We buy for a group of municipal leisure centres that are opening public sim-racing rooms. We invite designs for a six-axis motion platform that carries a racing cockpit and its driver.

1. Quantity: 100 a year under a framework contract.
2. Payload: 300 kg with driver, centre of mass about 400 mm above the cockpit's underside.
3. Cockpit: ours, 580 mm wide over two lengthwise rails of 40 mm profile, with an 8 mm side slot 20 mm above the underside. It may also be driven from one bracket underneath, on the centreline.
4. Travel, at least: heave, sway and surge 130 mm each, all usable in full together. From mid-position, pitch ±6°, roll ±10° and yaw ±10°.
5. Linear speed 200 mm/s. Horizontal acceleration 0.25 g in any direction and position.
6. Each drive that carries weight is rated for 1,960 N, each that only pushes horizontally for 785 N.
7. At rest it stands within 1,500 x 1,100 mm and 900 mm high. The cockpit's underside is then no more than 480 mm above the floor, so that visitors can step in.
8. No more than 200 kg without the cockpit, for upper floors. It may not be bolted down.
9. Supply 230 V AC, motors 4.8 kW in total. The control cabinet is a separate lot, so the platform ends in a connector panel. All frames are bonded to protective earth to EN 60204-1.
10. If power fails, the driver sinks at under 50 mm/s.
11. Dry, heated rooms. We fence the platform off while it runs.
12. Our technicians can change a motor lead without taking a frame apart. Bearings and drives are catalogue sizes, so that we can tender for spares.
13. Price: middle of the market. Cost counts, but not before safety and upkeep.
14. The maker is an ordinary machine builder with welding, turning, milling, sheet-metal work and assembly, and suppliers of castings, mouldings, extrusions, forgings, printed parts, grinding and coatings.

The designer's answer:

## What the cockpit asks of the drives

I design for 0.35 g, to leave room above the 0.25 g asked.

- **Surge:** 300 x 9.81 x 0.35 = 1,030 N.
- **Sway:** payload and both upper stages come to about 430 kg: 430 x 9.81 x 0.35 / 2 = 740 N on each of two drives.
- **Lift:** payload and top stage come to about 388 kg, so each of four lifts carries 950 N at rest. At full roll, with 0.25 g toward a low corner and the feet 1.22 m apart lengthwise, the payload adds 2,943 x 0.138 / (2 x 0.75) + 736 x 0.68 / 2 x √(1 / 0.75² + 1 / 1.22²) = 660 N. Full surge and the top stage's own tilt add some 190 N. That makes 1,800 N, under the 1,960 N rating; the motors give 2,700 N.

## Six axes under a 480 mm step

| Choice | Option | Result |
|---|---|---|
| Layout | Six leaning legs under the cockpit | A leg 590 long when closed has to lie down to fit under 480. From 400 high and 434 along to 530 and 564, it needs 774 - 590 = 184 of stroke, before any rotation |
| | **Stacked frames** | Heave, sway and surge each keep their own 150 stroke |
| Lifts | Under the top frame | 590 of cylinder already exceeds the step |
| | **Beside it, at the corners** | Cockpit seat at 416, motor caps at 788 |
| Sway and yaw | Central turntable on cross rails | About 1 kN m of tipping goes through the frame's centre |
| | **Corner castors, central pivot** | Weight stands on a base 1,170 x 676; the pivot only guides |
| Frames | Steel tube 80 x 40 x 3 | 17.3 m at 5.4 kg/m, 38 kg more: over 200 kg |
| | **Aluminium profile 40 x 80** | 3.2 kg/m; slots take every joint |

The base is 1,340 x 960. Two horizontal cylinders, 694 apart, move the middle frame: pushing the same way they give sway, opposite ways yaw. Four vertical cylinders carry the top frame. Surge comes last, on two rails, so it moves little more than the payload.

## One cross slide for all fore-and-aft force

Castors hold nothing lengthwise. A post on two Ø25 shafts does, through long ball bushes. The shafts are free over 810 between their clamps, so the pair gives 2 x 192EI/L³ = 2,900 N/mm. A surge of 1,030 N springs it by 0.35 mm. Ø20 shafts would give 0.41 of that stiffness and spring by 0.86 mm.

Two flange bearings, above and below the pivot plate, keep the post upright. The upper one is screwed down last, where the post puts it.

## Seven cylinders from one set of insides

All seven use a 16 x 5 ball screw, driven directly at 3,000 rpm: 250 mm/s. With 90% efficiency:

| Drive | Torque, rated / peak | Thrust, rated / peak |
|---|---|---|
| Lift, 750 W | 2.39 / 7.17 N m | 2,700 / 8,110 N |
| Horizontal, 600 W | 1.9 / 5.7 N m | 2,150 / 6,450 N |

Surge at 7° of pitch needs 1,030 + 360 = 1,390 N, so it has margin. A pair of 7201 angular contact bearings takes the screw's thrust. An acetal key in the barrel takes its torque, so the rod can be round and the wiper seals all round. Rubber buffers end the stroke, and the drives home against them, which saves limit switches.

## Feet that let the frame tilt

The rods stand square to the top frame. At 11.5° of roll the feet must spread across from 736 to 736 / cos 11.5° = 751, and four fixed sockets would jam. Each foot is therefore a ball in a shoe that slides in a trough.

The front troughs point 60° outboard, so both front rods share surge. With the top stage counted in, to be safe, that is 388 x 9.81 x 0.35 / (2 sin 60°) = 770 N each. The rear right trough points to the rear. The rear left one can also slide crosswise, which leaves that foot free.

At full lift I take 950 N as the worst side load on a rod. Its two guides are then 81 apart and the ball hangs 239 below the lower one. The sleeve takes 950 x 320 / 81 = 3.8 kN, about 5 MPa on bronze. The nose passes side load into a folded channel, so the head's screws don't carry it alone.

## Materials and processes at 100 a year

| Pieces | Material | Process and what it asks |
|---|---|---|
| 23 frame members | 6063-T6 | Sawn from stock profile; square ends; two are counterbored |
| Barrels | 6063-T6 | Own extrusions with the keyway in them, bored and honed; 700 a year use the dies |
| Heads, noses, adapters, shaft supports | 6061-T6 | Milled; too few for casting tools |
| Cups, pistons, retainers | 6061-T6 | Turned, then milled or drilled |
| Roller plates, corner channels | S355 | Laser cut; the channels folded |
| Other plates, brackets, trays | S235 | Laser cut, some folded |
| Swivel yokes | S235 | Bent from flat bar |
| Cockpit angles | S235 | Sawn from steel angle, drilled |
| Rods; feet | C45 | Hollow bar, ground and chromed; turned |
| Pivot post, eye spacers | 11SMnPb30 | Turned |
| Lift sleeves, shoes | Phosphor bronze | Turned |
| Horizontal sleeves, seats, keys | Acetal | Turned or milled |
| Cable combs | PA12 | Sintered; curved grooves without a mould |
| Buffers | NBR | Cut from tube |

Motors, couplings, bearings, ball bushes, castors, rails and rod ends are catalogue units. The ball screws are a catalogue size with ends machined to order.

## Fourteen leads and one slack loop

Each motor has one finished lead set, with a plug at the motor and two inlets for the panel. Ten leads and an earth wire drop from top frame to base in a single loop, 630 long between two combs.

A corner plug is 32 wide and 12.8 thick. It passes the 15 behind the head, the 34 between the backing plates and the 36 between the nose's ears. A lead set therefore comes out with only its screws, nuts, ties and combs undone. Earth leads run from one stud to all three frames, over washers that bite through the anodising. One more, about 310 long, hangs in a bight from the top frame's right beam to the cockpit, as its ends come to stand 230 apart in surge. It is screwed to a slot nut of its own in the cockpit's side slot, through the rear right cockpit angle, and goes on with the cockpit. All eight angles are drilled alike.

## Building and servicing it

1. Build the cylinders on the bench, feet and cups included.
2. Square the base; add cross slide, horizontal cylinders and panel.
3. Lower the middle frame over the post, fit the upper bearing, then screw the two horizontal cylinders' rod ends to the frame from above.
4. Build the top frame with rails, surge cylinder and lifts; lower it and bolt down the cup plates.
5. Nut the inlets into the panel and close the lower comb.

To change a lift, support the frame, open the ties on the flat member under that end, which covers the nose's screws, and take it down. Then undo eight screws at the head, two at the nose and four at the cup plate, unplug the motor and draw the cylinder outward.

## Check against the brief

- **Quantity:** met by the processes chosen; none needs a mould or casting die.
- **Payload:** met in drive thrust. Castors see an estimated 310 kg at most against 400 kg. The frames' strength isn't shown yet: work out stress and sag before release, first in the 4 mm roller plates, which bridge 120 between members under the castors.
- **Cockpit fit:** met; 581 between the angles, bolts 20 above their seats, one eye on the centreline.
- **Travel:** met; 150 in heave, sway and surge, pitch ±7°, roll ±11.5°, yaw ±12°.
- **Speed:** met, 250 mm/s.
- **0.25 g:** to be tested. The controller must cap the vector sum at 0.35 g when level and lower the cap evenly with roll, to 0.25 g at full roll, where I estimate that the high castors unload at 0.32 g. That leaves 0.32 / 0.25 = 1.28 against tipping. The model's notes for the controller set these caps.
- **Drive ratings:** met, 2,700 and 2,150 N continuous from the motors.
- **Space:** met; 1,340 x 960 x 788, cockpit at 416.
- **Mass:** to be weighed. The estimate is 165 kg; adding up the pieces gives nearer 187 kg.
- **Free standing:** to be tested; the rubber feet need friction of about 0.3.
- **Supply:** met, 4 x 750 + 3 x 600 = 4,800 W.
- **Connector panel:** met, on the left of the base.
- **Bonding:** missed as drawn. The separate earth leads are 2.5 mm² and hang unprotected, where EN 60204-1 asks for 4 mm²; leads, lugs and the combs' earth lanes must grow to suit. Then it is to be tested on the three frames and the cockpit. The carriages have no earth lead, and their greased balls are no sure path, so the cockpit has a lead of its own from the top frame.
- **Power failure:** to be tested. There are no brakes, so the cabinet must short each motor. I estimate 10 mm/s.
- **Rooms and fence:** suited to dry rooms. The platform has no guards, and at full yaw a middle-frame corner reaches 400 cos 12.8° + 670 sin 12.8° = 538 from the centreline, beyond the base's 480. The lifts lean out further in roll, so set the fence from a measured sweep.
- **Lead change:** met; no frame member comes off, and the tightest passage is 34 for a plug 32 wide.
- **Spares:** partly missed. Motors and rolling bearings are catalogue sizes, but the ball screws' ends are machined to order, and the cylinders' heads, noses, barrels, retainers, pistons, keys, rods, feet, sleeves, tail bushes and buffers are our own parts, as are the shoes and seats. Before we release the platform for building, will you accept drawings of all these, so that any machine shop can bid for them?
- **Price:** not costed. Parts and labour must be priced, and the total set against comparable platforms, before we can call it middle of the market.

Other trade-offs:

- Four lifts serve three freedoms, so the controller must keep both diagonals' sums equal.
- A foot has about 0.35 mm of play at full lift.
- The surge drive's peak of 6.45 kN is too much for the pivot. The shafts give way to tilt, so the post's lower bearing takes 112 / 42 = 2.7 times the thrust: 17 kN, against some 7.8 kN static for its size. I therefore set the drive's torque limit to the motor's rated 1.9 N m, which holds thrust to 2.15 kN: 5.7 kN on that bearing, and still 1.5 times what surge needs. The model's notes for the drives say so.

design.py (build123d, millimetres) builds the pieces and their assembly, and ends with product, the parts list, where each made piece names the folder of its shop programs. Its other words: bodies: what moves as one, the first standing still; joins: how the copies of a body hold; joints: a tree, each at 0 in the pose drawn; stops: copies that meet at the end of a range; loops: pins that close a linkage; couples: gears, screws, belts and cables; cables: drawn only; order: each copy with the way it comes from, and how far; show: about six seconds of the product at work; carries: the load of its use; yearly: how many are made in a year; spec: the ratings, loads, sizes and flows of such a product; drives: what moves each axis; tools: tool points with their payload; unit: two parts of one bought reducer or screw. Part 1 of 4:

FILE: design.py
"""Stacked six-axis motion platform for sim racing: base, middle frame and top frame, moved by seven servo cylinders.

+X is the front and +Y the left. The buyer's cockpit bolts to the eight angles and to the surge eye.
"""
import math
from collections import defaultdict

from build123d import *


# ---------------------------------------------------------------- standard fasteners
PITCH = {3: 0.5, 4: 0.7, 5: 0.8, 6: 1, 8: 1.25, 10: 1.5, 20: 2.5}
CLEAR = {3: 3.4, 4: 4.5, 5: 5.5, 6: 6.6, 8: 9, 20: 20.5}
COUNTERBORE = {4: 7.5, 5: 9.5, 8: 14.5}
CAP_HEAD = {3: (5.5, 2.5), 4: (7, 3), 5: (8.5, 4), 6: (10, 5), 8: (13, 6), 10: (16, 8)}  # ISO 4762: head, key
BUTTON_HEAD = {5: (9.5, 2.75, 3), 6: (10.5, 3.3, 4), 8: (14, 4.4, 5)}  # ISO 7380: head, height, key
SUNK_HEAD = {5: (11.2, 3), 6: (13.44, 4)}  # ISO 10642: head, key
HEX_HEAD = {20: (30, 12.5)}  # ISO 4017: flats, height
WASHER = {6: (6.4, 12, 1.6), 10: (10.5, 20, 2)}  # ISO 7089: bore, outside, thickness
TAP_RUNOUT = 3.5  # drilled on past the thread of a blind hole
LEAD_IN = 0.5
# Screws, feet, rods, ball nuts and the eyes' thin nuts are set with medium threadlocker.

# ---------------------------------------------------------------- profile 40 x 80, slot 8
CELL = 40
PROFILE_W, PROFILE_R, PROFILE_WALL = 2 * CELL, 2, 2
SLOT_W, SLOT_LIP, SLOT_ROOM, SLOT_SIDE, SLOT_DEEP = 8.1, 4.5, 20, 8.3, 12.6
CORE_D, CORNER_VOID, MIDDLE_WALL, WEB_T = 6.8, 6, 2.5, 2.4
SLOT_NUT_L, SLOT_NUT_W, SLOT_NUT_B, SLOT_NUT_EDGE = 22, 13.5, 6.4, 4
SLOT_NUT_NECK, SLOT_NUT_RIB, SLOT_NUT_END, SLOT_NUT_BALL, SLOT_NUT_OUT = 7.8, 1.2, 7, 3.5, 1.3
CAP_T, CAP_PEG = 3, 8
PEG_GRIP, PEG_WAIST, PEG_LAND = 0.04, 5, 1.2
GUSSET_LEG, GUSSET_W, GUSSET_T, GUSSET_RIB, GUSSET_HOLE = 40, 38, 5, 3, 22
CORNER_LEG, CORNER_W, CORNER_T, CORNER_RIB, CORNER_HOLES = 85, 79, 6, 4, (25, 65)

# ---------------------------------------------------------------- frames
FRAME_L, BASE_W, MIDDLE_W, TOP_W = 1340, 960, 800, 576
LONG_L = FRAME_L - 2 * CAP_T
PAD_D, PAD_H, PAD_TAPER, PAD_SEAT, PAD_RECESS, PAD_X = 50, 10, 2, 4, 16, 570
BASE_Z, MIDDLE_Z, TOP_Z = PAD_H + CELL, 162, 383  # upper faces
MIDDLE_UNDER, TOP_UNDER = MIDDLE_Z - CELL, TOP_Z - PROFILE_W
BASE_CROSS_L, MIDDLE_CROSS_L, TOP_CROSS_L = BASE_W - 2 * PROFILE_W, MIDDLE_W - 2 * PROFILE_W, TOP_W - 2 * CELL
END_X = LONG_L / 2 - CELL  # end members of base and middle frame
STUB_L = 200
LATERAL_X = END_X - STUB_L - PROFILE_W
PIVOT_MEMBER_X, SURGE_MEMBER_X = 100, 287
BASE_SLOTS = (BASE_W / 2 - CELL / 2, BASE_W / 2 - 1.5 * CELL)  # outer and inner slot of a long member
MIDDLE_SLOTS = (MIDDLE_W / 2 - CELL / 2, MIDDLE_W / 2 - 1.5 * CELL)
ANCHOR_X = (-108, 158)  # two spare screws in the right member
LEG_MEMBER_L, LEG_MEMBER_SINK, LEG_MEMBER_SINK_D = 610, 15, 13.5  # lies flat under each end of the top frame, between the legs

ROLLER_PLATE, ROLLER_PLATE_T = 280, 4
ROLLER_X, ROLLER_Y = (LONG_L - ROLLER_PLATE) / 2, (BASE_W - ROLLER_PLATE) / 2
ROLLER_EDGE = (ROLLER_PLATE - CELL) / 2
REAR_ROLLER_HOLES = [(-ROLLER_EDGE, ROLLER_EDGE), (ROLLER_EDGE, ROLLER_EDGE), (ROLLER_EDGE, CELL), (-CELL, -ROLLER_EDGE), (-ROLLER_EDGE, -ROLLER_EDGE)]
FRONT_ROLLER_HOLES = [*REAR_ROLLER_HOLES, (48 - ROLLER_EDGE, ROLLER_EDGE)]
ROLLER_PLATE_R = 3
ROLLER_TAB = 20  # lies on the end member and carries the castor's track further inboard at full yaw
PLATE_T, PLATE_R = 10, 8  # plates that carry castors, eyes, slide and pivot

# ---------------------------------------------------------------- cross slide, pivot and castors
# The two shafts alone hold the stack fore and aft: some 3000 N/mm between their clamps, so a cue of 0.35 g springs it by 0.35.
SHAFT_D, SHAFT_X, SHAFT_H, SHAFT_L = 25, 42, 26, 874
SUPPORT_FOOT, SUPPORT_FOOT_H, SUPPORT_W, SUPPORT_H, SUPPORT_T = 80, 10, 36, 52, 30
SUPPORT_HOLES, SUPPORT_SLIT, SUPPORT_CLAMP_H, SUPPORT_SINK, SUPPORT_R, SUPPORT_EDGE = 60, 1.5, 44.5, 5.5, 5, 2
BLOCK_H, BLOCK_W, BLOCK_L, BLOCK_T, BLOCK_WING, BLOCK_BUSH, BLOCK_HOLES, BLOCK_DEEP = 26, 76, 130, 51.5, 42, 40, (54, 100), 18  # SC25LUU
SLIDE_PLATE_L, SLIDE_PLATE_W = 2 * SHAFT_X + BLOCK_W, BLOCK_L
SLIDE_Z = BASE_Z + SHAFT_H + BLOCK_H
POST_D, POST_BASE_D, POST_BASE_H, POST_H, POST_SPIGOT_D, POST_SPIGOT_H, POST_PCD = 25, 52, 10, 98, 16, 6, 38
POST_PLAY, POST_FILLET = 0.03, 3
PIVOT_PLATE_L, PIVOT_PLATE_W, PIVOT_PLATE_HOLE, PIVOT_PLATE_Y = 280, 130, 40, 45
UNIT_A, UNIT_HUB_D, UNIT_BOLTS, UNIT_HOLE, UNIT_T, UNIT_H, UNIT_MID = 95, 68, 70, 12, 14, 27, 16  # UCF205
UNIT_SEAT, UNIT_INNER_L, UNIT_SHORT, UNIT_OUTER_L, UNIT_RIM, GRUB_L = 52, 34.1, 14.3, 17, 33.7, 5
CASTOR_X, CASTOR_Y = 585, 338  # at full yaw the wheels swing round on the roller plate, clear of its screws
CASTOR_H = MIDDLE_UNDER - PLATE_T - BASE_Z - ROLLER_PLATE_T
# A castor carries 107 kg at rest and 310 kg at most. Its twin wheels roll opposite ways as the fork swings round, so they hardly scrub.
WHEEL_D, WHEEL_W, WHEEL_R, WHEEL_PLAY, WHEEL_GAP, CASTOR_TRAIL, CASTOR_AXLE, CASTOR_HUB = 42, 20, 2, 0.2, 2, 12, 10, 44
CASTOR_TOP, CASTOR_HOLES, CASTOR_T, CASTOR_RACE, CASTOR_RACE_H = 76, 62, 3.5, 50, 7
CASTOR_PLATE_L, CASTOR_PLATE_Y, CASTOR_PLATE_HOLES = 150, (-55, 40), 110

# ---------------------------------------------------------------- parts common to all seven cylinders
# A cylinder's own z runs along its axis toward the motor, from the joint of head and barrel.
STROKE, LEAD, MOTOR_RPM, EFFICIENCY = 150, 5, 3000, 0.9
BORE, BARREL_L, NOSE_T = 50, 284, 10
SPIGOT_D, SPIGOT_L, SHOULDER_D, CHAMBER_Z = 49.95, 19, 27, 6
BEARING_D, BEARING_BORE, BEARING_W, BEARING_INNER, BEARING_OUTER = 32, 12, 10, 18.4, 25.6  # 7201
SEAT_Z = 2 * BEARING_W - SPIGOT_L
RETAINER_D, RETAINER_T, RETAINER_BORE, RETAINER_RELIEF, RETAINER_PCD, RETAINER_SINK, RETAINER_THREAD = 49.4, 7, 18, 1, 40, 4.2, 11
RETAINER_LAND, RETAINER_GAP = 31.6, 0.4  # only its land bears, so it clamps the outer rings at any width that they come in
LOCK_NUT_AF, LOCK_NUT_H = 19, 8
SCREW_D, SCREW_L, JOURNAL_L, DRIVE_D, DRIVE_L, TAIL_D, TAIL_L = 16, 229, 29, 10, 18, 10, 9
TAIL_Z = -SPIGOT_L - SCREW_L
TAIL_BUSH_D, TAIL_BUSH_L, CLIP_GROOVE, CLIP_T = 17.6, 6, 9.6, 1
NUT_D, NUT_L, NUT_NOSE, NUT_WRENCH, NUT_WRENCH_Z, OIL_D, OIL_Z = 32.5, 30, 12, 3.2, 3, 3, 16  # BSH1605, its nose threaded M26 x 1.5
# All buffers are 90 Shore A. The rear one takes 30 J and the motor's peak thrust before piston and retainer meet.
REAR_BUFFER_D, REAR_BUFFER_T, BUFFER_RECESS, BUFFER_TRAVEL = 30, 20, 2, 9
# A front buffer bulges until it fills the room between rod and barrel, and is then a solid stop: a leg's after 5 and some 10 J, against the load's weight,
# a horizontal cylinder's after 10 and some 40 J. The ball nut has 12 to go to the tail bush, so it never gets there.
FRONT_BUFFER_D, FRONT_BUFFER_BORE, FRONT_BUFFER_T = 47, 41, 12
SLIM_BUFFER_D, SLIM_BUFFER_BORE, SLIM_BUFFER_T = 42, 31, 20
REAR_BUFFER_Z = -SPIGOT_L - RETAINER_T + BUFFER_RECESS
NUT_Z = REAR_BUFFER_Z - REAR_BUFFER_T  # with the rod drawn in
PISTON_Z = -SPIGOT_L - RETAINER_T - BUFFER_TRAVEL
PISTON_D, PISTON_L, PISTON_MOUTH, PISTON_MOUTH_L, PISTON_SEAT, PISTON_SET_Z = 49, 67, 40, 15, 32.6, (45, 59)
PISTON_POCKET, PISTON_OIL_Z = PISTON_Z - NUT_Z + NUT_L, PISTON_Z - NUT_Z + OIL_Z
OIL_GROOVE_W, OIL_GROOVE_DEEP = 4, 0.8
RING_D, RING_BORE, RING_L, RING_Z, RING_PLAY, RING_GAP = 49.96, 47, 15, 2, 0.2, 2
KEY_W, KEY_H, KEY_L, KEY_Z, KEY_SINK, KEY_PRESS = 8, 7, 30, 40, 4, 0.06  # it takes the screw's torque inside the barrel, so the rod is plain
KEYWAY_W, KEYWAY_R, KEY_ANGLE = 8.3, 28, -157.5  # from the vent, so that it runs between the barrel's tapped holes; it also lets air past the piston
VENT_Z, VENT_D = NUT_Z - OIL_Z, 5  # with the rod drawn in and the breather out, a grease needle reaches the ball nut here
SLIM_VENT_ANGLE, LEG_VENT_ANGLE = 90, 225  # a leg's vent looks out past the edge of its channel
BREATHER_L, BREATHER_KEY, BREATHER_DISC = 4, 2.5, 1
ROD_Z = PISTON_Z - PISTON_L  # the rod's shoulder
ROD_BORE, STUD_D, STUD_L, FINE_PITCH, RELIEF_W, RELIEF_DEPTH = 18, 26, 15, 1.5, 3, 1.15
LEG_ROD_PLAY, SLIM_ROD_PLAY = 0.05, 0.08  # in bronze and in acetal
TIP_D, TIP_THREAD, TIP_DRILL = 20, 42, 48
LEG_SLEEVE_Z, SLIM_SLEEVE_Z = ROD_Z - STROKE - FRONT_BUFFER_T, ROD_Z - STROKE - SLIM_BUFFER_T
LEG_SLEEVE_D, SLIM_SLEEVE_D, SLEEVE_FLANGE_D, SLEEVE_FLANGE_T = 49.98, 49.9, 53, 3
SLEEVE_FLANGE_PLAY = 0.1
# A sunk nipple feeds the grease groove of a leg's sleeve; its tip stands in the sleeve's hole and keeps it in line.
NIPPLE_D, NIPPLE_L, NIPPLE_AF, NIPPLE_H, NIPPLE_WAY = 6, 6.5, 7, 3, 2  # DIN 3405 D1
NIPPLE_ANGLE, NIPPLE_SINK_D, NIPPLE_SINK, NIPPLE_SEAT = 202.5, 11, 7, 7.5
NIPPLE_Z = (LEG_SLEEVE_Z - BARREL_L - SLEEVE_FLANGE_T) / 2
WIPER_W, WIPER_T, NOSE_PLAY = 4, 4, 1
PLUG_D, PLUG_T, PLUG_GRIP, ACCESS_D = 16, 6, 0.4, 12
ACCESS_END, SLIM_ACCESS_END = 10, 6  # from the axis to where an access hole ends
MOTOR_SPIGOT_H, MOTOR_SEAT_H, MOTOR_SPIGOT_PLAY, ROTOR_PLAY = 3, 4, 0.04, 0.05
GROOVE_W, GROOVE_DEEP, GROOVE_STOP, CAP_PAD_W, CAP_PAD_H, SEAM = 2.5, 2, 11, 24, 0.8, 0.4
JAW_ANGLE, HUB_SLIT = 40, 1.2
OUTLET_L, OUTLET_W, OUTLET_PAD, OUTLET_SCREWS, OUTLET_THREAD, CABLE_PITCH = 32, 18, 1, 26, 6, 9  # the motor's socket and its plug
OUTLET_NOSE, OUTLET_KEY, OUTLET_DEEP, OUTLET_PLAY, OUTLET_PLUG_H = (18, 12), 3, 4, 0.2, 9  # flat enough to pass between a leg's head and its channel
GLAND_D, GLAND_L = 8.5, 3

# ---------------------------------------------------------------- corner cylinders, 750 W
LEG_X, LEG_Y, LEG_Z = 610, 368, 562
LEG_HEAD, LEG_HEAD_L, LEG_CHAMBER = 80, 83, 46
LEG_BARREL_D, LEG_ROD_D, LEG_PCD, BARREL_THREAD, LEG_SINK_Z, LEG_NOSE_SINK = 75, 40, 60, 14, 8, 4.5
LEG_TIP_Z = -340
LEG_BOLT_Y, LEG_BOLT_Z, LEG_BOLT_THREAD = 23, (14, 68), 13
LEG_MOTOR = dict(flange=80, flange_t=9, body=76, length=107, cap_d=70, cap_l=36, spigot=70, pcd=90, bolt=6, shaft=19, shaft_l=35, key=6, corner=14, step=2, grooves=(9, 14, 19), outlet=13,
                 torque=(2.39, 7.17))
TIE_SCREW, TIE_THREAD, MOTOR_THREAD = (22, 32.5), 14, 13
LEG_COUPLING = dict(d=40, hub=18, gap=20, z=10, screw=5, screw_l=16, offset=14.5, seat=5, side=-1)
CHANNEL_T, CHANNEL_R, CHANNEL_PLAY, CHANNEL_L, CHANNEL_TOE, CHANNEL_CORNER = 3, 3, 0.3, 380, 60, 8
CHANNEL_GRADE = "S355MC, EN 10149-2"  # the cold-forming grade of S355, which bears so tight a fold
CHANNEL_DEEP = 97  # ends 1 short of the head's face, to clear the brake's punch
ADAPTER_L, ADAPTER_T, ADAPTER_R, ADAPTER_HOLES, ADAPTER_SINK = 116, 22, 6, 94, 12
ADAPTER_H = PROFILE_W - 1  # stands clear of the leg member, which seats on the beam alone
CHANNEL_BACK = LEG_Y - TOP_W / 2 - ADAPTER_T  # from the cylinder's axis to the back of the web
ADAPTER_Z = TOP_Z - CELL - LEG_Z
WEB_BOLTS, BACKING_W, BACKING_T = (54, 56), 20, 5  # two plates inside the channel keep its web flat on the adapter, and let the motor's plug pass between them
SPARE_HOLES, SPARE_Z = (44, CELL), ADAPTER_Z + PROFILE_W  # in the web, above the adapter
EAR_Y, EAR_FACE, EAR_H, EAR_GAP, EAR_R, EAR_BOLT_Z, EAR_THREAD, EAR_RUNOUT = 38, 38.5, 6, 36, 9, -2.5, 13, 2.5  # the nose's ears carry side load into the web
DOWEL_D, DOWEL_L, DOWEL_DEEP, DOWEL_PITCH = 10, 20, 16, 60  # dowels keep the channel square to the adapter
DOWEL_SLOT_W, DOWEL_SLOT_L = 10.04, 12  # the upper dowel places the channel; the lower one stands in a slot and only keeps it from turning
TONGUE_W, TONGUE_H, TONGUE_L, TONGUE_Y = 7.9, 3, 78, -CELL / 2  # one tongue, in the beam's lower slot, sets the adapter's height and keeps it square
FOOT_D, FOOT_RIM, FOOT_SLOPE = 58, 4, 15
FOOT_STUD_L, FOOT_ROOT, FOOT_FILLET, FOOT_NECK, FOOT_BALL, FOOT_BALL_Z = 24, 19, 3, 15, 20, 24
SPANNER_D, SPANNER_PITCH, SPANNER_FLOOR = 4, 40, 2  # for the face spanner that tightens the foot
CUP_D, CUP_H, CUP_RIM, CUP_RECESS, CUP_FLOOR, CUP_HOLES = 76, 42, 3, 8, 4, 60
CUP_PLATE_L, CUP_PLATE_Y, CUP_PLATE_T, CUP_PLATE_HOLES, CUP_PLATE_R = 118, (-38, 48), 6, 98, 4
CUP_STEP = 60  # a cup can be set on its plate in steps of this angle
KEEPER_T, KEEPER_PLAY, KEEPER_CLEAR = 4, 0.2, 0.5  # lies in the cup's recess, over the seat
KEEPER_R = (12.5, 20, 16, 16)  # its window's corners; the first makes room for the free foot's shoe at full roll
# A sliding seat is wider than its pocket is long, so it doesn't go in turned; its rib runs in a groove of the cup.
SEAT_W, SEAT_L, SEAT_R, SEAT_TRAVEL, SEAT_FIT, SEAT_PLAY, SEAT_FLOOR, RIB_W, RIB_H = 50, 30, 14.5, (-17, 2), 0.05, 0.15, 4, 18, 2
SEAT_H = CUP_H - CUP_RECESS - CUP_FLOOR
SHOE_D, SHOE_H, SHOE_PLAY = 24, 29, 0.06
WAIST_D, LIP_Z, LIP_T, LIP_PLAY = 16, 5, 5, 0.25  # the seat's lips reach into the shoe's waist
SHOE_TRAVEL = (-7, (SEAT_W - SHOE_D) / 2)  # to the closed end of its trough, and to the cup's wall
BALL_PLAY = 0.1
WIRE_D, WIRE_Z, WIRE_PLAY, WIRE_GAP = 1.6, 5.1, 0.1, 6  # a snap ring slips in between ball and bore, above the ball's middle, and keeps the shoe on it
CUP_Z = MIDDLE_Z + CUP_PLATE_T
BALL_Z = LEG_Z + LEG_TIP_Z - FOOT_BALL_Z
SHOE_Z = CUP_Z + CUP_FLOOR + SEAT_FLOOR
SOCKET_Z = BALL_Z - SHOE_Z + BALL_PLAY / 2  # above the shoe's sole

# ---------------------------------------------------------------- horizontal cylinders, 600 W
SLIM, SLIM_R, SLIM_HEAD_L, SLIM_CHAMBER, SLIM_ROD_D, SLIM_PORT = 60, 4, 70, 36, 30, 4.2
SLIM_GROOVES, SLIM_GROOVE_W, SLIM_GROOVE_DEEP = 28, 2, 1
SLIM_TIP_Z, EYE_Z = -305, -346
SLIM_MOTOR = dict(flange=60, flange_t=8, body=58, length=118, cap_d=54, cap_l=32, spigot=50, pcd=70, bolt=5, shaft=14, shaft_l=30, key=5, corner=10.5, step=1.5, grooves=(7, 11, 15), outlet=27,
                  torque=(1.9, 5.7))
SLIM_COUPLING = dict(d=30, hub=14, gap=12, z=14, screw=4, screw_l=12, offset=10.5, seat=4, side=1)
TRUNNION_D, TRUNNION_DEEP, TRUNNION_L, TRUNNION_Z = 12, 9.5, 16, SLIM_HEAD_L / 2
SLIM_BOLT_Y, SLIM_BOLT_PITCH, SLIM_BOLT_THREAD = -15, 40, 9.5
BUSH_D, BUSH_L, BUSH_FLANGE_D, BUSH_FLANGE_T = 14, 7, 20, 1
EYE_BORE, EYE_D, EYE_W, EYE_BALL, EYE_BALL_W, EYE_L, EYE_THREAD = 20, 50, 18, 34.93, 25, 78, 47  # rod end M20 x 1.5
THIN_NUT_AF, THIN_NUT_H = 30, 10  # ISO 4035 M20
YOKE_T, YOKE_R, YOKE_L, YOKE_FOOT, YOKE_PLAY = 6, 8, 70, 14, 0.3
SWIVEL_PLATE_W, SWIVEL_PLATE_L, SWIVEL_PLATE_HOLES = 76, 90, 60
LATERAL_Z = BASE_Z + YOKE_T + BUSH_FLANGE_T + SLIM / 2
YOKE_Z = 2 * LATERAL_Z - BASE_Z - YOKE_T + YOKE_PLAY  # under its crown
EYE_Y = 311
SWIVEL_Y = STROKE / 2 - EYE_Z + TRUNNION_Z - EYE_Y
EYE_PLATE_W, EYE_PLATE_BACK, EYE_PLATE_NOSE, EYE_PLATE_HOLES = 110, 85, 24, 80
SPACER_D, SPACER_T, SPACER_TIP, SPACER_HOLES = 54, 10, 25, 40
SPACER_H = MIDDLE_UNDER - PLATE_T - LATERAL_Z - EYE_BALL_W / 2

# ---------------------------------------------------------------- surge stage
SURGE_Z, SURGE_OUT = 374, 68
SURGE_SEAT = TOP_UNDER + CELL
ANGLE_T, ANGLE_R, ANGLE_FOOT, ANGLE_H, ANGLE_HOLE_Y = 4, 4, 42, 58, 26
RAIL_Y = TOP_W / 2 - CELL / 2
RAIL_W, RAIL_H, RAIL_WAIST, RAIL_PITCH, RAIL_HOLES, RAIL_HOLE, RAIL_SINK = 20, 15.5, 14.6, 60, 23, 6, 8.5
STOP_X, STOP_H = 600, 9  # raised screws that keep the carriages on
CARRIAGE_X = (-437, -137, 137, 437)
CARRIAGE_H, CARRIAGE_GAP, CARRIAGE_W, CARRIAGE_L, CARRIAGE_BLOCK, CARRIAGE_HOLES, CARRIAGE_DEEP = 28, 4, 42, 84, 70, (50, 32), 6
SEAL_T, SEAL_SCREW_D, SEAL_SCREW_H, SEAL_SCREWS, SEAL_SCREW_Z = 1.5, 5.5, 2, 29, 20
CARRIER_L, CARRIER_FOOT, CARRIER_H, CARRIER_T, COCKPIT_W = 70, 50, 40, 5, 581  # angle 50 x 40 x 5, for a cockpit 580 wide
PAYLOAD = 300

# ---------------------------------------------------------------- sockets and cables
PANEL_X, PANEL_L, PANEL_Y, PANEL_H, PANEL_FOOT, PANEL_T, PANEL_R, PANEL_HOLES = 215, 240, 438, 62, 38, 3, 3, 160
SOCKET_X, SOCKET_PITCH, SOCKET_ROWS, SOCKET_HOLE, STUD_AT = -70, 28, (23, 48), 16.2, (-102, 35)
SOCKET_THREAD, SOCKET_FACE, SOCKET_FLANGE, SOCKET_TAIL, SOCKET_NUT_AF, SOCKET_NUT_H = 16, 10, 20, 22, 19, 3  # M12 socket
POWER_D, ENCODER_D, EARTH_D, BEND_R, RUN_OFF = 7, 6, 3.5, 24, 10
TIE_BLOCK, TIE_W, TIE_T, TIE_HEAD = 18, 4.8, 1.2, 6
TIE_X, TIE_Y, SURGE_TIE_Y, BASE_TIE_X, BASE_TIE_Y = (-460, -270, -80, 100, 360, 460), 150, 130, (-200, -70), (-40, 110, 290)
TRAY_X, TRAY_L, TRAY_T, TRAY_HOLES, TRAY_ROUND = 210, 130, 6, 80, 4
TOP_TRAY_Y, TOP_REACH, BASE_TRAY_Y, BASE_REACH = (-110, 12), 88, (-220, 12), 150  # from the tray's screws: its edges, and its comb
CLAMP_L, CLAMP_H, CLAMP_T, CLAMP_HOLES, CLAMP_SQUEEZE = 126, 14, 16, 114, 0.5
FLARE_R, FLARE_ANGLE, FLARE_W, FLARE_T = 55, 50, 104, 10  # toward the loop a comb curves away, so that no lead bends tighter than 8 diameters there
LANES = [EARTH_D] + 5 * [POWER_D, ENCODER_D]  # the leads of the slack loop, from the rear
LOOP_Y, LOOP_R = -35, 120  # its belly: with 630 of lead between the combs it bends to R55 at the least, at full heave and sway
LUG_D, LUG_T, LUG_L, LUG_BARREL, STUD_LUG_ANGLES = 12, 0.8, 21.5, 4.9, (-40, 0, 40)
CONTACT_D, CONTACT_BORE, CONTACT_T, EARTH_NUT_AF, EARTH_NUT_H = 18, 6.1, 1.4, 10, 5.2
BASE_LUG_X, TOP_LUG_X = 92, 128
EARTH_X, EARTH_TIE_Y, EARTH_LOOP_Y = PIVOT_MEMBER_X + CELL / 2, 280, 200
BOND_X, BEAM_LUG_X, BOND_LOOP = 3, -300, (-352, -298, 250)  # the cockpit's earth screw in its angle, the lug on the right beam, and the belly of the lead between them
RUN_Z, LOW_RUN_Z, SURGE_TURN_Y = TOP_UNDER - RUN_OFF, TOP_UNDER - CELL - RUN_OFF, 222
LEG_BEND_R, LEG_LEAD_X, RISE_X = 22, 11.5, (545, 490)
SAG_AT = (291, 331, 48)  # the front lateral's power lead sags between tray and cross member: its slack for full yaw

LOW, HIGH = (Align.CENTER, Align.CENTER, Align.MIN), (Align.CENTER, Align.CENTER, Align.MAX)
BOTH = (1, -1)


def polar(d, angles):
    return [(d / 2 * math.cos(math.radians(a)), d / 2 * math.sin(math.radians(a))) for a in angles]


def grid(w, h):
    return [(-w / 2, -h / 2), (w / 2, -h / 2), (w / 2, h / 2), (-w / 2, h / 2)]


SQUARE, DIAGONAL = (0, 90, 180, 270), (45, 135, 225, 315)


def outline(corners, plane=Plane.XY):
    """A closed sketch through corners (u, v) or (u, v, radius)."""
    with BuildSketch(plane) as shape:
        with BuildLine():
            Polyline(*[c[:2] for c in corners], close=True)
        make_face()
        for radius in {c[2] for c in corners if len(c) > 2}:
            spots = [c for c in corners if c[2:] == (radius,)]
            fillet([v for v in shape.vertices() if any(math.dist((v.X, v.Y), c[:2]) < 1e-4 for c in spots)], radius)
    return shape.sketch


def half(corners):
    """Half the section of a round piece, as (radius, z)."""
    return outline(corners, Plane.XZ)


def blind_thread(d, depth, runout=TAP_RUNOUT):
    """A tapped blind hole into -z, with the drilled room under the tap."""
    core = (d - PITCH[d]) / 2
    with BuildPart() as hole:
        revolve(half([(0, 0), (d / 2, 0), (d / 2, -depth), (core, -depth), (core, -depth - runout), (0, -depth - runout - 0.6 * core)]), Axis.Z)
    return hole.part


def facing(point, normal, along=None):
    """The place at point whose z is normal."""
    return Location(Plane(origin=point, x_dir=along, z_dir=normal))


# ================================================================ frame members
def turned_by(corners, quarters, shift):
    c, s = [(1, 0), (0, 1), (-1, 0), (0, -1)][quarters % 4]
    return [(shift + c * p[0] - s * p[1], s * p[0] + c * p[1], *p[2:]) for p in corners]


def profile_section():
    """Outline and voids of the 40 x 80 profile."""
    h, floor = CELL / 2, SLOT_ROOM / 2 - SLOT_DEEP + SLOT_SIDE
    flank = [(SLOT_W / 2, h, 0.5), (SLOT_W / 2, h - SLOT_LIP), (SLOT_ROOM / 2, h - SLOT_LIP), (SLOT_ROOM / 2, h - SLOT_SIDE), (floor, h - SLOT_DEEP)]
    slot = flank + [(-p[0], *p[1:]) for p in reversed(flank)]
    side = turned_by(slot, -1, h) + [(CELL, h, PROFILE_R)] + turned_by(slot, 0, h) + turned_by(slot, 0, -h) + [(-CELL, h, PROFILE_R)]
    far, near = h - PROFILE_WALL, h - PROFILE_WALL - CORNER_VOID
    corners = [turned_by([(near, near, 1), (far, near, 1), (far, far, 1), (near, far, 1)], q, h if q in (0, 3) else -h) for q in range(4)]
    neck, waist = h - SLOT_ROOM / 2 - PROFILE_WALL, h - SLOT_DEEP - WEB_T * math.sqrt(2) / 2
    rib = [(SLOT_DEEP, waist), (neck, waist + SLOT_DEEP - neck), (neck, h - MIDDLE_WALL, 1)]
    upper = rib + [(-p[0], *p[1:]) for p in reversed(rib)]
    return side + turned_by(side, 2, 0), [*corners, upper + turned_by(upper, 2, 0)]


def member(length):
    rim, voids = profile_section()
    with BuildPart() as bar:
        with BuildSketch(Plane.YZ):
            add(outline(rim))
            for void in voids:
                add(outline(void), mode=Mode.SUBTRACT)
            with GridLocations(CELL, 1, 2, 1):
                Circle(CORE_D / 2, mode=Mode.SUBTRACT)
        extrude(amount=length / 2, both=True)
    return bar.part


def make_long_member():
    return member(LONG_L)


def make_base_cross_member():
    return member(BASE_CROSS_L)


def make_middle_cross_member():
    return member(MIDDLE_CROSS_L)


def make_top_cross_member():
    return member(TOP_CROSS_L)


def make_stub_member():
    return member(STUB_L)


LEG_MEMBER_BOLTS = grid(2 * RAIL_Y, CELL)


def make_leg_member():
    with BuildPart() as bar:
        add(member(LEG_MEMBER_L))
        with Locations(*[facing((x, y, -CELL / 2), (0, 0, -1)) for x, y in LEG_MEMBER_BOLTS]):
            CounterBoreHole(CLEAR[8] / 2, LEG_MEMBER_SINK_D / 2, LEG_MEMBER_SINK)
    return bar.part


# ================================================================ base and cross slide
ROLLER_HALF = ROLLER_PLATE / 2
ROLLER_OUTLINE = [(x, y, ROLLER_PLATE_R) for x, y in [(-ROLLER_HALF, -ROLLER_HALF), (ROLLER_HALF - PROFILE_W, -ROLLER_HALF), (ROLLER_HALF - PROFILE_W, -ROLLER_HALF - ROLLER_TAB),
                                                      (ROLLER_HALF, -ROLLER_HALF - ROLLER_TAB), (ROLLER_HALF, ROLLER_HALF), (-ROLLER_HALF, ROLLER_HALF)]]


def roller_plate(holes):
    with BuildPart() as plate:
        with BuildSketch():
            add(outline(ROLLER_OUTLINE))
            with Locations(*holes):
                Circle(CLEAR[8] / 2, mode=Mode.SUBTRACT)
        extrude(amount=ROLLER_PLATE_T / 2, both=True)
    return plate.part


def make_front_roller_plate():
    return roller_plate(FRONT_ROLLER_HOLES)


def make_rear_roller_plate():
    return roller_plate(REAR_ROLLER_HOLES)


SUPPORT_FLANK = [(SUPPORT_FOOT / 2, 0), (SUPPORT_FOOT / 2, SUPPORT_FOOT_H), (SUPPORT_W / 2, SUPPORT_FOOT_H, SUPPORT_R), (SUPPORT_W / 2, SUPPORT_H, SUPPORT_EDGE)]
SUPPORT_OUTLINE = SUPPORT_FLANK + [(-p[0], *p[1:]) for p in reversed(SUPPORT_FLANK)]


def make_shaft_support():
    with BuildPart() as support:
        extrude(outline(SUPPORT_OUTLINE, Plane.XZ), amount=SUPPORT_T / 2, both=True)
        with Locations(facing((0, 0, SHAFT_H), (0, 1, 0))):
            Cylinder(SHAFT_D / 2, SUPPORT_T, mode=Mode.SUBTRACT)
        chamfer(support.edges().filter_by(GeomType.CIRCLE).filter_by(lambda e: abs(e.radius - SHAFT_D / 2) < 0.01), LEAD_IN)
        with Locations((0, 0, SHAFT_H)):  # the clamp's slit
            Box(SUPPORT_SLIT, SUPPORT_T, SUPPORT_H, align=LOW, mode=Mode.SUBTRACT)
        with Locations(facing((SUPPORT_W / 2, 0, SUPPORT_CLAMP_H), (1, 0, 0))):
            CounterBoreHole(CLEAR[5] / 2, COUNTERBORE[5] / 2, SUPPORT_SINK, SUPPORT_W / 2)
            Hole(5 / 2)
        with GridLocations(SUPPORT_HOLES, 1, 2, 1):
            Hole(CLEAR[8] / 2)
    return support.part


BLOCK_SPOTS = [(s * SHAFT_X, 0) for s in BOTH]
SLIDE_PLATE_HOLES = [(x + u, y + v) for x, y in BLOCK_SPOTS for u, v in grid(*BLOCK_HOLES)]
POST_HOLES = polar(POST_PCD, SQUARE)


def make_slide_plate():
    with BuildPart() as plate:
        with BuildSketch():
            RectangleRounded(SLIDE_PLATE_L, SLIDE_PLATE_W, PLATE_R)
            Circle(POST_SPIGOT_D / 2, mode=Mode.SUBTRACT)
            with Locations(*SLIDE_PLATE_HOLES):
                Circle(CLEAR[8] / 2, mode=Mode.SUBTRACT)
        extrude(amount=PLATE_T)
        with Locations(*[facing((x, y, 0), (0, 0, -1)) for x, y in POST_HOLES]):
            CounterSinkHole(CLEAR[6] / 2, SUNK_HEAD[6][0] / 2, counter_sink_angle=90)
    return plate.part


def make_pivot_post():
    spigot, base, top = (POST_SPIGOT_D - POST_PLAY) / 2, POST_BASE_D / 2, (POST_D - POST_PLAY) / 2
    with BuildPart() as post:
        revolve(half([(0, -POST_SPIGOT_H), (spigot - LEAD_IN, -POST_SPIGOT_H), (spigot, LEAD_IN - POST_SPIGOT_H), (spigot, 0), (base, 0), (base, POST_BASE_H - 1),
                      (base - 1, POST_BASE_H), (top, POST_BASE_H, POST_FILLET), (top, POST_H - 1), (top - 1, POST_H), (0, POST_H)]), Axis.Z)
        with Locations(*POST_HOLES):
            Hole(6 / 2)
    return post.part


PIVOT_PLATE_HOLES = grid(2 * PIVOT_MEMBER_X + CELL, 2 * PIVOT_PLATE_Y)
UNIT_HOLES = polar(UNIT_BOLTS * math.sqrt(2), DIAGONAL + SQUARE)  # the upper bearing is turned, so that each has its own screws


def make_pivot_plate():
    with BuildPart() as plate:
        with BuildSketch():
            RectangleRounded(PIVOT_PLATE_L, PIVOT_PLATE_W, PLATE_R)
            Circle(PIVOT_PLATE_HOLE / 2, mode=Mode.SUBTRACT)
            with Locations(*PIVOT_PLATE_HOLES):
                Circle(CLEAR[8] / 2, mode=Mode.SUBTRACT)
            with Locations(*UNIT_HOLES):
                Circle(10 / 2, mode=Mode.SUBTRACT)
        extrude(amount=PLATE_T)
    return plate.part


def plate_outline(length, ys, radius):
    return [(-length / 2, ys[0], radius), (length / 2, ys[0], radius), (length / 2, ys[1], radius), (-length / 2, ys[1], radius)]


CASTOR_PLATE_OUTLINE = plate_outline(CASTOR_PLATE_L, CASTOR_PLATE_Y, PLATE_R)
CASTOR_PLATE_BOLTS = [(s * CASTOR_PLATE_HOLES / 2, CASTOR_Y - y) for s in BOTH for y in MIDDLE_SLOTS]


def make_castor_plate():
    with BuildPart() as plate:
        with BuildSketch():
            add(outline(CASTOR_PLATE_OUTLINE))
            with Locations(*CASTOR_PLATE_BOLTS):
                Circle(CLEAR[8] / 2, mode=Mode.SUBTRACT)
            with GridLocations(CASTOR_HOLES, CASTOR_HOLES, 2, 2):
                Circle(6 / 2, mode=Mode.SUBTRACT)
        extrude(amount=PLATE_T)
    return plate.part


# ================================================================ mounts of the horizontal cylinders
SWIVEL_PLATE_BOLTS = grid(CELL, SWIVEL_PLATE_HOLES)


def make_swivel_plate():
    with BuildPart() as plate:
        with BuildSketch():
            RectangleRounded(SWIVEL_PLATE_W, SWIVEL_PLATE_L, PLATE_R)
            Circle(BUSH_D / 2, mode=Mode.SUBTRACT)
        extrude(amount=YOKE_T)
        with Locations(*[(x, y, YOKE_T) for x, y in SWIVEL_PLATE_BOLTS]):
            CounterSinkHole(CLEAR[6] / 2, SUNK_HEAD[6][0] / 2, counter_sink_angle=90)
    return plate.part


YOKE_BOLT_Z = BASE_Z - CELL / 2 - YOKE_Z


def make_swivel_yoke():
    inner, outer, foot = PROFILE_W / 2, PROFILE_W / 2 + YOKE_T, YOKE_BOLT_Z - YOKE_FOOT
    with BuildPart() as yoke:
        extrude(outline([(inner, foot), (outer, foot), (outer, YOKE_T, YOKE_R + YOKE_T), (-outer, YOKE_T, YOKE_R + YOKE_T), (-outer, foot),
                         (-inner, foot), (-inner, 0, YOKE_R), (inner, 0, YOKE_R)], Plane.XZ), amount=YOKE_L / 2, both=True)
        Hole(BUSH_D / 2)
        with Locations(*[facing((0, s * CELL / 2, YOKE_BOLT_Z), (1, 0, 0)) for s in BOTH]):
            Hole(CLEAR[8] / 2)
    return yoke.part


EYE_PLATE_OUTLINE = [(-EYE_PLATE_W / 2, -EYE_PLATE_BACK, PLATE_R), (EYE_PLATE_W / 2, -EYE_PLATE_BACK, PLATE_R), (EYE_PLATE_W / 2, -EYE_PLATE_NOSE, PLATE_R),
                     (EYE_PLATE_NOSE - PLATE_R, EYE_PLATE_NOSE, PLATE_R), (PLATE_R - EYE_PLATE_NOSE, EYE_PLATE_NOSE, PLATE_R), (-EYE_PLATE_W / 2, -EYE_PLATE_NOSE, PLATE_R)]
EYE_PLATE_BOLTS = [(s * EYE_PLATE_HOLES / 2, EYE_Y - y) for s in BOTH for y in MIDDLE_SLOTS]
SPACER_SCREWS = polar(SPACER_HOLES, (0, 180))


def make_eye_plate():
    with BuildPart() as plate:
        with BuildSketch():
            add(outline(EYE_PLATE_OUTLINE))
            Circle(CLEAR[20] / 2, mode=Mode.SUBTRACT)
            with Locations(*EYE_PLATE_BOLTS, *SPACER_SCREWS):
                Circle(CLEAR[8] / 2, mode=Mode.SUBTRACT)
        extrude(amount=PLATE_T)
    return plate.part


def make_eye_spacer():
    """The eye's ball is bolted to its boss; the bolt's tip stands out as a pilot for the eye plate."""
    with BuildPart() as spacer:
        Cylinder(SPACER_D / 2, SPACER_T, align=HIGH)
        chamfer(spacer.edges().sort_by(Axis.Z)[0], LEAD_IN)
        Cylinder(SPACER_TIP / 2, SPACER_H, align=HIGH)
        Hole(EYE_BORE / 2)
        with Locations(*SPACER_SCREWS):
            Hole(8 / 2)
    return spacer.part


def angle_section(foot, height, t, r):
    """A bent angle: the foot along +u, the upright along +v, their outer faces through the origin."""
    return [(0, 0, r + t), (foot, 0), (foot, t), (t, t, r), (t, height), (0, height)]


ANGLE_PIN_Z = SURGE_Z - SURGE_SEAT


def make_surge_bracket():
    with BuildPart() as bracket:
        extrude(outline(angle_section(ANGLE_FOOT, ANGLE_H, ANGLE_T, ANGLE_R), Plane.YZ), amount=SLIM_HEAD_L / 2, both=True)
        with Locations(*[(s * CELL / 2, ANGLE_HOLE_Y, 0) for s in BOTH]):
            Hole(CLEAR[8] / 2)
        with Locations(Plane.XZ):
            with Locations((0, ANGLE_PIN_Z)):
                Hole(TRUNNION_D / 2)
            with Locations(*[(s * SLIM_BOLT_PITCH / 2, ANGLE_PIN_Z - SLIM_BOLT_Y) for s in BOTH]):
                Hole(CLEAR[6] / 2)
    return bracket.part


CARRIER_SEAT = COCKPIT_W / 2 + CARRIER_T - RAIL_Y  # from the angle's back to the middle of the carriage
CARRIER_SCREWS = [(x, CARRIER_SEAT + y) for x, y in grid(*CARRIAGE_HOLES)]
CARRIER_BOLTS = [(s * CELL / 2, CARRIER_T + CELL / 2) for s in BOTH]  # meet the first slot of the cockpit's 40-series profile
CARRIER_BOND = (BOND_X, CARRIER_T + CELL / 2)  # for the cockpit's earth screw, whose slot nut fits between the bolts' nuts


def make_cockpit_angle():
    with BuildPart() as angle:
        extrude(outline([(0, 0), (CARRIER_FOOT, 0), (CARRIER_FOOT, CARRIER_T), (CARRIER_T, CARRIER_T), (CARRIER_T, CARRIER_H), (0, CARRIER_H)], Plane.YZ), amount=CARRIER_L / 2, both=True)
        with Locations(*[(x, y, CARRIER_T) for x, y in CARRIER_SCREWS]):
            CounterSinkHole(CLEAR[5] / 2, SUNK_HEAD[5][0] / 2, counter_sink_angle=90)
        with Locations(Plane.XZ):
            with Locations(*CARRIER_BOLTS):
                Hole(CLEAR[8] / 2)
            with Locations(CARRIER_BOND):
                Hole(CLEAR[6] / 2)
    return angle.part


SOCKET_SPOTS = [[(SOCKET_X + k * SOCKET_PITCH, z) for k in range(7)] for z in SOCKET_ROWS]
PANEL_BOLTS = [(s * PANEL_HOLES / 2, BASE_SLOTS[0] - PANEL_Y) for s in BOTH]


def make_socket_panel():
    with BuildPart() as panel:
        extrude(outline(angle_section(PANEL_FOOT, PANEL_H, PANEL_T, PANEL_R), Plane.YZ), amount=PANEL_L / 2, both=True)
        with Locations(*PANEL_BOLTS):
            Hole(CLEAR[8] / 2)
        with Locations(Plane.XZ):
            with Locations(*SOCKET_SPOTS[0], *SOCKET_SPOTS[1]):
                Hole(SOCKET_HOLE / 2)
            with Locations(STUD_AT):
                Hole(CLEAR[6] / 2)
    return panel.part


LANE_X = [(k - (len(LANES) - 1) / 2) * CABLE_PITCH for k in range(len(LANES))]
TRAY_BOLTS = [(s * TRAY_HOLES / 2, 0) for s in BOTH]


def comb_screws(reach=0):
    return [(s * CLAMP_HOLES / 2, -reach) for s in BOTH]


def tray(ys, reach):
    with BuildPart() as plate:
        with BuildSketch():
            add(outline(plate_outline(TRAY_L, ys, PLATE_R)))
            with Locations(*comb_screws(reach)):
                Circle(5 / 2, mode=Mode.SUBTRACT)
        extrude(amount=TRAY_T)
        extrude(outline([(ys[0], 0), (ys[1], 0), (ys[1], TRAY_T), (ys[0], TRAY_T, TRAY_ROUND)], Plane.YZ), amount=TRAY_L, both=True, mode=Mode.INTERSECT)  # the leads leave over this edge
        with Locations(*[(x, y, TRAY_T) for x, y in TRAY_BOLTS]):
            CounterSinkHole(CLEAR[5] / 2, SUNK_HEAD[5][0] / 2, counter_sink_angle=90)
    return plate.part


def make_cable_tray():
    return tray(TOP_TRAY_Y, TOP_REACH)


def make_base_cable_tray():
    return tray(BASE_TRAY_Y, BASE_REACH)


def comb_section(width, height, side):
    with BuildSketch(Plane.XZ.offset(CLAMP_T / 2)) as section:
        Rectangle(width, height, align=(Align.CENTER, Align.MIN))
        for x, d in zip(LANE_X, LANES):
            with Locations((side * x, -CLAMP_SQUEEZE)):
                SlotCenterToCenter(d, d, rotation=90, mode=Mode.SUBTRACT)
    return section.sketch


def comb(side):
    """Squeezes each lead onto the tray; its grooves run on round the flare. side is the way that its lanes count along x."""
    with BuildPart() as clamp:
        extrude(comb_section(CLAMP_L, CLAMP_H, side), amount=CLAMP_T, dir=(0, 1, 0))
        revolve(comb_section(FLARE_W, FLARE_T, side), Axis((0, -CLAMP_T / 2, FLARE_R + POWER_D), (-1, 0, 0)), FLARE_ANGLE)
        with Locations(*comb_screws()):
            Hole(CLEAR[5] / 2)
    return clamp.part


def make_cable_clamp():
    return comb(-1)


def make_base_cable_clamp():
    return comb(1)


# ================================================================ mounts and feet of the corner cylinders
CHANNEL_IN = (LEG_HEAD + CHANNEL_PLAY) / 2
CHANNEL_FOOT = LEG_HEAD_L - CHANNEL_L
LEG_BOLTS = [(s * LEG_BOLT_Y, z) for s in BOTH for z in LEG_BOLT_Z]
EAR_BOLTS = [(s * WEB_BOLTS[0] / 2, EAR_BOLT_Z) for s in BOTH]
WEB_HOLES = [(x, ADAPTER_Z + z) for x, z in grid(*WEB_BOLTS)] + [(x, SPARE_Z + z) for x, z in grid(*SPARE_HOLES)] + [(x, z - BARREL_L) for x, z in EAR_BOLTS]
DOWELS = polar(DOWEL_PITCH, (90, 270))
DOWEL_HOLE_Z, DOWEL_SLOT_Z = (ADAPTER_Z + z for _, z in DOWELS)

def make_corner_channel():
    """The tapered channel round a corner cylinder; both flanges are screwed to the head."""
    inner, outer, web, edge = CHANNEL_IN, CHANNEL_IN + CHANNEL_T, CHANNEL_BACK - CHANNEL_T, CHANNEL_BACK - CHANNEL_DEEP
    with BuildPart() as bracket:
        extrude(outline([(inner, edge), (outer, edge), (outer, CHANNEL_BACK, CHANNEL_R + CHANNEL_T), (-outer, CHANNEL_BACK, CHANNEL_R + CHANNEL_T), (-outer, edge),
                         (-inner, edge), (-inner, web, CHANNEL_R), (inner, web, CHANNEL_R)], Plane.XY.offset(CHANNEL_FOOT)), amount=CHANNEL_L, dir=(0, 0, 1))
        extrude(outline([(CHANNEL_BACK + 1, CHANNEL_FOOT), (CHANNEL_BACK + 1, LEG_HEAD_L), (edge, LEG_HEAD_L, CHANNEL_R), (edge, 0),
                         (CHANNEL_BACK - CHANNEL_TOE, CHANNEL_FOOT, CHANNEL_CORNER)], Plane.YZ), amount=LEG_HEAD, both=True, mode=Mode.INTERSECT)
        with Locations(*[facing((s * outer, y, z), (s, 0, 0)) for s in BOTH for y, z in LEG_BOLTS]):
            Hole(CLEAR[8] / 2, CHANNEL_T)
        with BuildSketch(Plane.XZ):
            with Locations(*WEB_HOLES):
                Circle(CLEAR[8] / 2)
            with Locations((0, DOWEL_HOLE_Z)):
                Circle(DOWEL_D / 2)
            with Locations((0, DOWEL_SLOT_Z)):
                SlotOverall(DOWEL_SLOT_L, DOWEL_SLOT_W, rotation=90)
        extrude(amount=-CHANNEL_BACK, mode=Mode.SUBTRACT)
    return bracket.part


def make_adapter_plate():
    with BuildPart() as plate:
        with BuildSketch():
            RectangleRounded(ADAPTER_L, ADAPTER_H, ADAPTER_R)
        extrude(amount=ADAPTER_T)
        with BuildSketch():
            with Locations((0, TONGUE_Y)):
                SlotOverall(TONGUE_L, TONGUE_W)
        extrude(amount=-TONGUE_H)
        with Locations((0, 0, ADAPTER_T)):
            with Locations(*DOWELS):
                Hole(DOWEL_D / 2, DOWEL_DEEP)
            with GridLocations(ADAPTER_HOLES, CELL, 2, 2):
                CounterBoreHole(CLEAR[8] / 2, COUNTERBORE[8] / 2, ADAPTER_SINK)
            with GridLocations(*WEB_BOLTS, 2, 2):
                Hole(8 / 2)
    return plate.part


BACKING_HOLES = [(0, s * WEB_BOLTS[1] / 2) for s in BOTH]


def make_backing_plate():
    with BuildPart() as plate:
        with BuildSketch():
            RectangleRounded(BACKING_W, PROFILE_W, CHANNEL_R)
            with Locations(*BACKING_HOLES):
                Circle(CLEAR[8] / 2, mode=Mode.SUBTRACT)
        extrude(amount=BACKING_T)
    return plate.part


CUP_PLATE_OUTLINE = plate_outline(CUP_PLATE_L, CUP_PLATE_Y, CUP_PLATE_R)
CUP_PLATE_BOLTS = [(s * CUP_PLATE_HOLES / 2, LEG_Y - y) for s in BOTH for y in MIDDLE_SLOTS]
CUP_SCREWS, CUP_PLATE_SINKS = polar(CUP_HOLES, (0, 180)), polar(CUP_HOLES, range(0, 360, CUP_STEP))


def make_cup_plate():
    with BuildPart() as plate:
        with BuildSketch():
            add(outline(CUP_PLATE_OUTLINE))
            with Locations(*CUP_PLATE_BOLTS):
                Circle(CLEAR[8] / 2, mode=Mode.SUBTRACT)
        extrude(amount=CUP_PLATE_T)
        with Locations(*[facing((x, y, 0), (0, 0, -1)) for x, y in CUP_PLATE_SINKS]):
            CounterSinkHole(CLEAR[5] / 2, SUNK_HEAD[5][0] / 2, counter_sink_angle=90)
    return plate.part


def seat_outline(grow, travel=(0, 0)):
    """Plan of a seat, grown all round, and drawn out along y by its travel each way."""
    return plate_outline(SEAT_W + grow, (travel[0] - (SEAT_L + grow) / 2, travel[1] + (SEAT_L + grow) / 2), SEAT_R + grow / 2)


def rib_plan(grow, travel=(0, 0)):
    with BuildSketch() as plan:
        with Locations((0, sum(travel) / 2)):
            SlotOverall(SEAT_L + grow + travel[1] - travel[0], RIB_W + grow, rotation=90)
    return plan.sketch


CUP_OUTSIDE = [(CUP_D / 2, 0), (CUP_D / 2, CUP_H - 1), (CUP_D / 2 - 1, CUP_H)]
CUP_INSIDE = [(CUP_D / 2 - CUP_RIM, CUP_H), (CUP_D / 2 - CUP_RIM, CUP_H - CUP_RECESS)]


def make_cup():
    with BuildPart() as cup:
        revolve(half([(0, 0), *CUP_OUTSIDE, *CUP_INSIDE, (0, CUP_H - CUP_RECESS)]), Axis.Z)
        extrude(outline(seat_outline(0, SEAT_TRAVEL), Plane.XY.offset(CUP_FLOOR)), amount=SEAT_H, dir=(0, 0, 1), mode=Mode.SUBTRACT)
        extrude(Pos(0, 0, CUP_FLOOR) * rib_plan(0, SEAT_TRAVEL), amount=RIB_H + LEAD_IN, dir=(0, 0, -1), mode=Mode.SUBTRACT)
        with Locations(*CUP_SCREWS):
            Hole(CLEAR[5] / 2)
    return cup.part


KEEPER_D, KEEPER_ROOM = CUP_D - 2 * CUP_RIM - KEEPER_PLAY, SHOE_D / 2 + KEEPER_CLEAR
KEEPER_WINDOW = [(SHOE_TRAVEL[i] + (2 * i - 1) * KEEPER_ROOM, SEAT_TRAVEL[k] + (2 * k - 1) * KEEPER_ROOM, r) for (i, k), r in zip(((0, 0), (1, 0), (1, 1), (0, 1)), KEEPER_R)]


def make_keeper():
    """The cup's screws draw it down over the seat; the shoe moves in its window."""
    with BuildPart() as keeper:
        with BuildSketch():
            Circle(KEEPER_D / 2)
            add(outline(KEEPER_WINDOW), mode=Mode.SUBTRACT)
            with Locations(*CUP_SCREWS):
                Circle(5 / 2, mode=Mode.SUBTRACT)
        extrude(amount=KEEPER_T)
    return keeper.part


def trough_way(width):
    """Plan of a trough: round at its closed end, open toward +x."""
    with BuildSketch() as plan:
        SlotCenterPoint((SHOE_TRAVEL[0] + SEAT_W / 2, 0), (SHOE_TRAVEL[0], 0), width)
    return plan.sketch


# As the frame tilts, its feet spread by up to 12 along their troughs and 15 across the rear left cup; the seats leave 1 more each way.
# No foot can lift out: a snap ring holds the ball in its shoe, two lips the shoe in its seat, and the keeper the seat in its cup.
def trough(plan, height):
    with BuildPart() as seat:
        extrude(outline(plan), amount=height, dir=(0, 0, 1))
        for width, z, amount in ((SHOE_D, 0, LIP_Z), (WAIST_D + 2 * LIP_PLAY, LIP_Z, LIP_T), (SHOE_D, LIP_Z + LIP_T, height)):
            extrude(Pos(0, 0, SEAT_FLOOR + z) * trough_way(width), amount=amount, dir=(0, 0, 1), mode=Mode.SUBTRACT)
    return seat.part


def make_trough_seat():
    return trough(seat_outline(-SEAT_FIT, SEAT_TRAVEL), SEAT_H)


def make_sliding_seat():
    with BuildPart() as seat:
        add(trough(seat_outline(-SEAT_PLAY), SEAT_H - SEAT_PLAY))
        extrude(rib_plan(-SEAT_PLAY), amount=RIB_H, dir=(0, 0, -1))
    return seat.part


def make_shoe():
    with BuildPart() as shoe:
        Cylinder((SHOE_D - SHOE_PLAY) / 2, SHOE_H, align=LOW)
        chamfer(shoe.edges().sort_by(Axis.Z)[0], LEAD_IN)
        with Locations((0, 0, LIP_Z + LIP_T / 2)):
            Cylinder(SHOE_D, LIP_T + 2 * LIP_PLAY, mode=Mode.SUBTRACT)
            Cylinder(WAIST_D / 2, LIP_T + 2 * LIP_PLAY)
        with Locations((0, 0, SOCKET_Z)):
            Sphere(FOOT_BALL / 2, mode=Mode.SUBTRACT)
            Cylinder(FOOT_BALL / 2, SHOE_H, align=LOW, mode=Mode.SUBTRACT)
        with Locations((0, 0, SOCKET_Z + WIRE_Z)):
            Cylinder((FOOT_BALL + WIRE_D) / 2, WIRE_D + WIRE_PLAY, mode=Mode.SUBTRACT)
        chamfer(shoe.edges().group_by(Axis.Z)[-1].sort_by(SortBy.RADIUS)[0], LEAD_IN)
    return shoe.part


FOOT_CONE_Z = -FOOT_RIM - (FOOT_D - FOOT_ROOT) / 2 * math.tan(math.radians(FOOT_SLOPE))
FOOT_NECK_Z = math.sqrt((FOOT_BALL - BALL_PLAY) ** 2 - FOOT_NECK ** 2) / 2 - FOOT_BALL_Z
FOOT_SHANK = [(FOOT_NECK / 2, FOOT_NECK_Z), (FOOT_ROOT / 2, FOOT_CONE_Z, FOOT_FILLET)]
SPANNER_HOLES = polar(SPANNER_PITCH, (0, 180))


def make_foot():
    """The tapered neck bears the surge cylinder's peak thrust at 140 MPa."""
    stud, relief = TIP_D / 2, TIP_D / 2 - RELIEF_DEPTH
    with BuildPart() as foot:
        revolve(half([(0, FOOT_NECK_Z), *FOOT_SHANK, (FOOT_D / 2, -FOOT_RIM), (FOOT_D / 2, -1), (FOOT_D / 2 - 1, 0), (relief, 0), (relief, RELIEF_W), (stud, RELIEF_W),
                      (stud, FOOT_STUD_L - RELIEF_DEPTH), (relief, FOOT_STUD_L), (0, FOOT_STUD_L)]), Axis.Z)
        with Locations((0, 0, -FOOT_BALL_Z)):
            Sphere((FOOT_BALL - BALL_PLAY) / 2)
        with Locations(*[(x, y, -SPANNER_FLOOR) for x, y in SPANNER_HOLES]):
            Cylinder(SPANNER_D / 2, FOOT_BALL_Z, align=HIGH, mode=Mode.SUBTRACT)
    return foot.part


# ================================================================ cylinders
RETAINER_HOLES = polar(RETAINER_PCD, DIAGONAL)
LEG_BARREL_HOLES, LEG_NOSE_HOLES = polar(LEG_PCD, SQUARE), polar(LEG_PCD, DIAGONAL)
LEG_MOTOR_HOLES, SLIM_HOLES = polar(LEG_MOTOR["pcd"], DIAGONAL), polar(SLIM_MOTOR["pcd"], DIAGONAL)
SLIM_BOLTS = [(SLIM_BOLT_Y, TRUNNION_Z + s * SLIM_BOLT_PITCH / 2) for s in BOTH]


def hub_places(coupling):
    """Where the screw's hub and the motor's hub stand, each with its jaws toward +z and its clamp screw toward -y."""
    turn = Rot(0, 0, 90 + 90 * coupling["side"])
    return Pos(0, 0, coupling["z"]) * turn, Pos(0, 0, coupling["z"] + 2 * coupling["hub"] + coupling["gap"]) * turn * Rot(0, 180, 0)


def clamp_spots(coupling):
    """x and z of the two clamp screws."""
    spots = [(place * Pos(-coupling["offset"], 0, coupling["hub"] / 2)).position for place in hub_places(coupling)]
    return [(round(p.X, 3), round(p.Z, 3)) for p in spots]


def head_body(section, length, chamber, motor):
    """Block, spigot, bearing seat, coupling chamber and motor seat."""
    seat, pilot = BEARING_D / 2, motor["spigot"] / 2
    with BuildPart() as head:
        extrude(section, amount=length, dir=(0, 0, 1))
        Cylinder(SPIGOT_D / 2, SPIGOT_L, align=HIGH)
        chamfer(head.edges().sort_by(Axis.Z)[0], LEAD_IN)
        revolve(half([(0, -SPIGOT_L), (seat + LEAD_IN, -SPIGOT_L), (seat, LEAD_IN - SPIGOT_L), (seat, SEAT_Z), (SHOULDER_D / 2, SEAT_Z), (SHOULDER_D / 2, CHAMBER_Z), (chamber / 2, CHAMBER_Z),
                      (chamber / 2, length - MOTOR_SEAT_H), (pilot, length - MOTOR_SEAT_H), (pilot, length - LEAD_IN), (pilot + LEAD_IN, length), (0, length)]), Axis.Z, mode=Mode.SUBTRACT)
        with Locations(*[facing((x, y, -SPIGOT_L), (0, 0, -1)) for x, y in RETAINER_HOLES]):
            add(blind_thread(4, RETAINER_THREAD), mode=Mode.SUBTRACT)
    return head.part
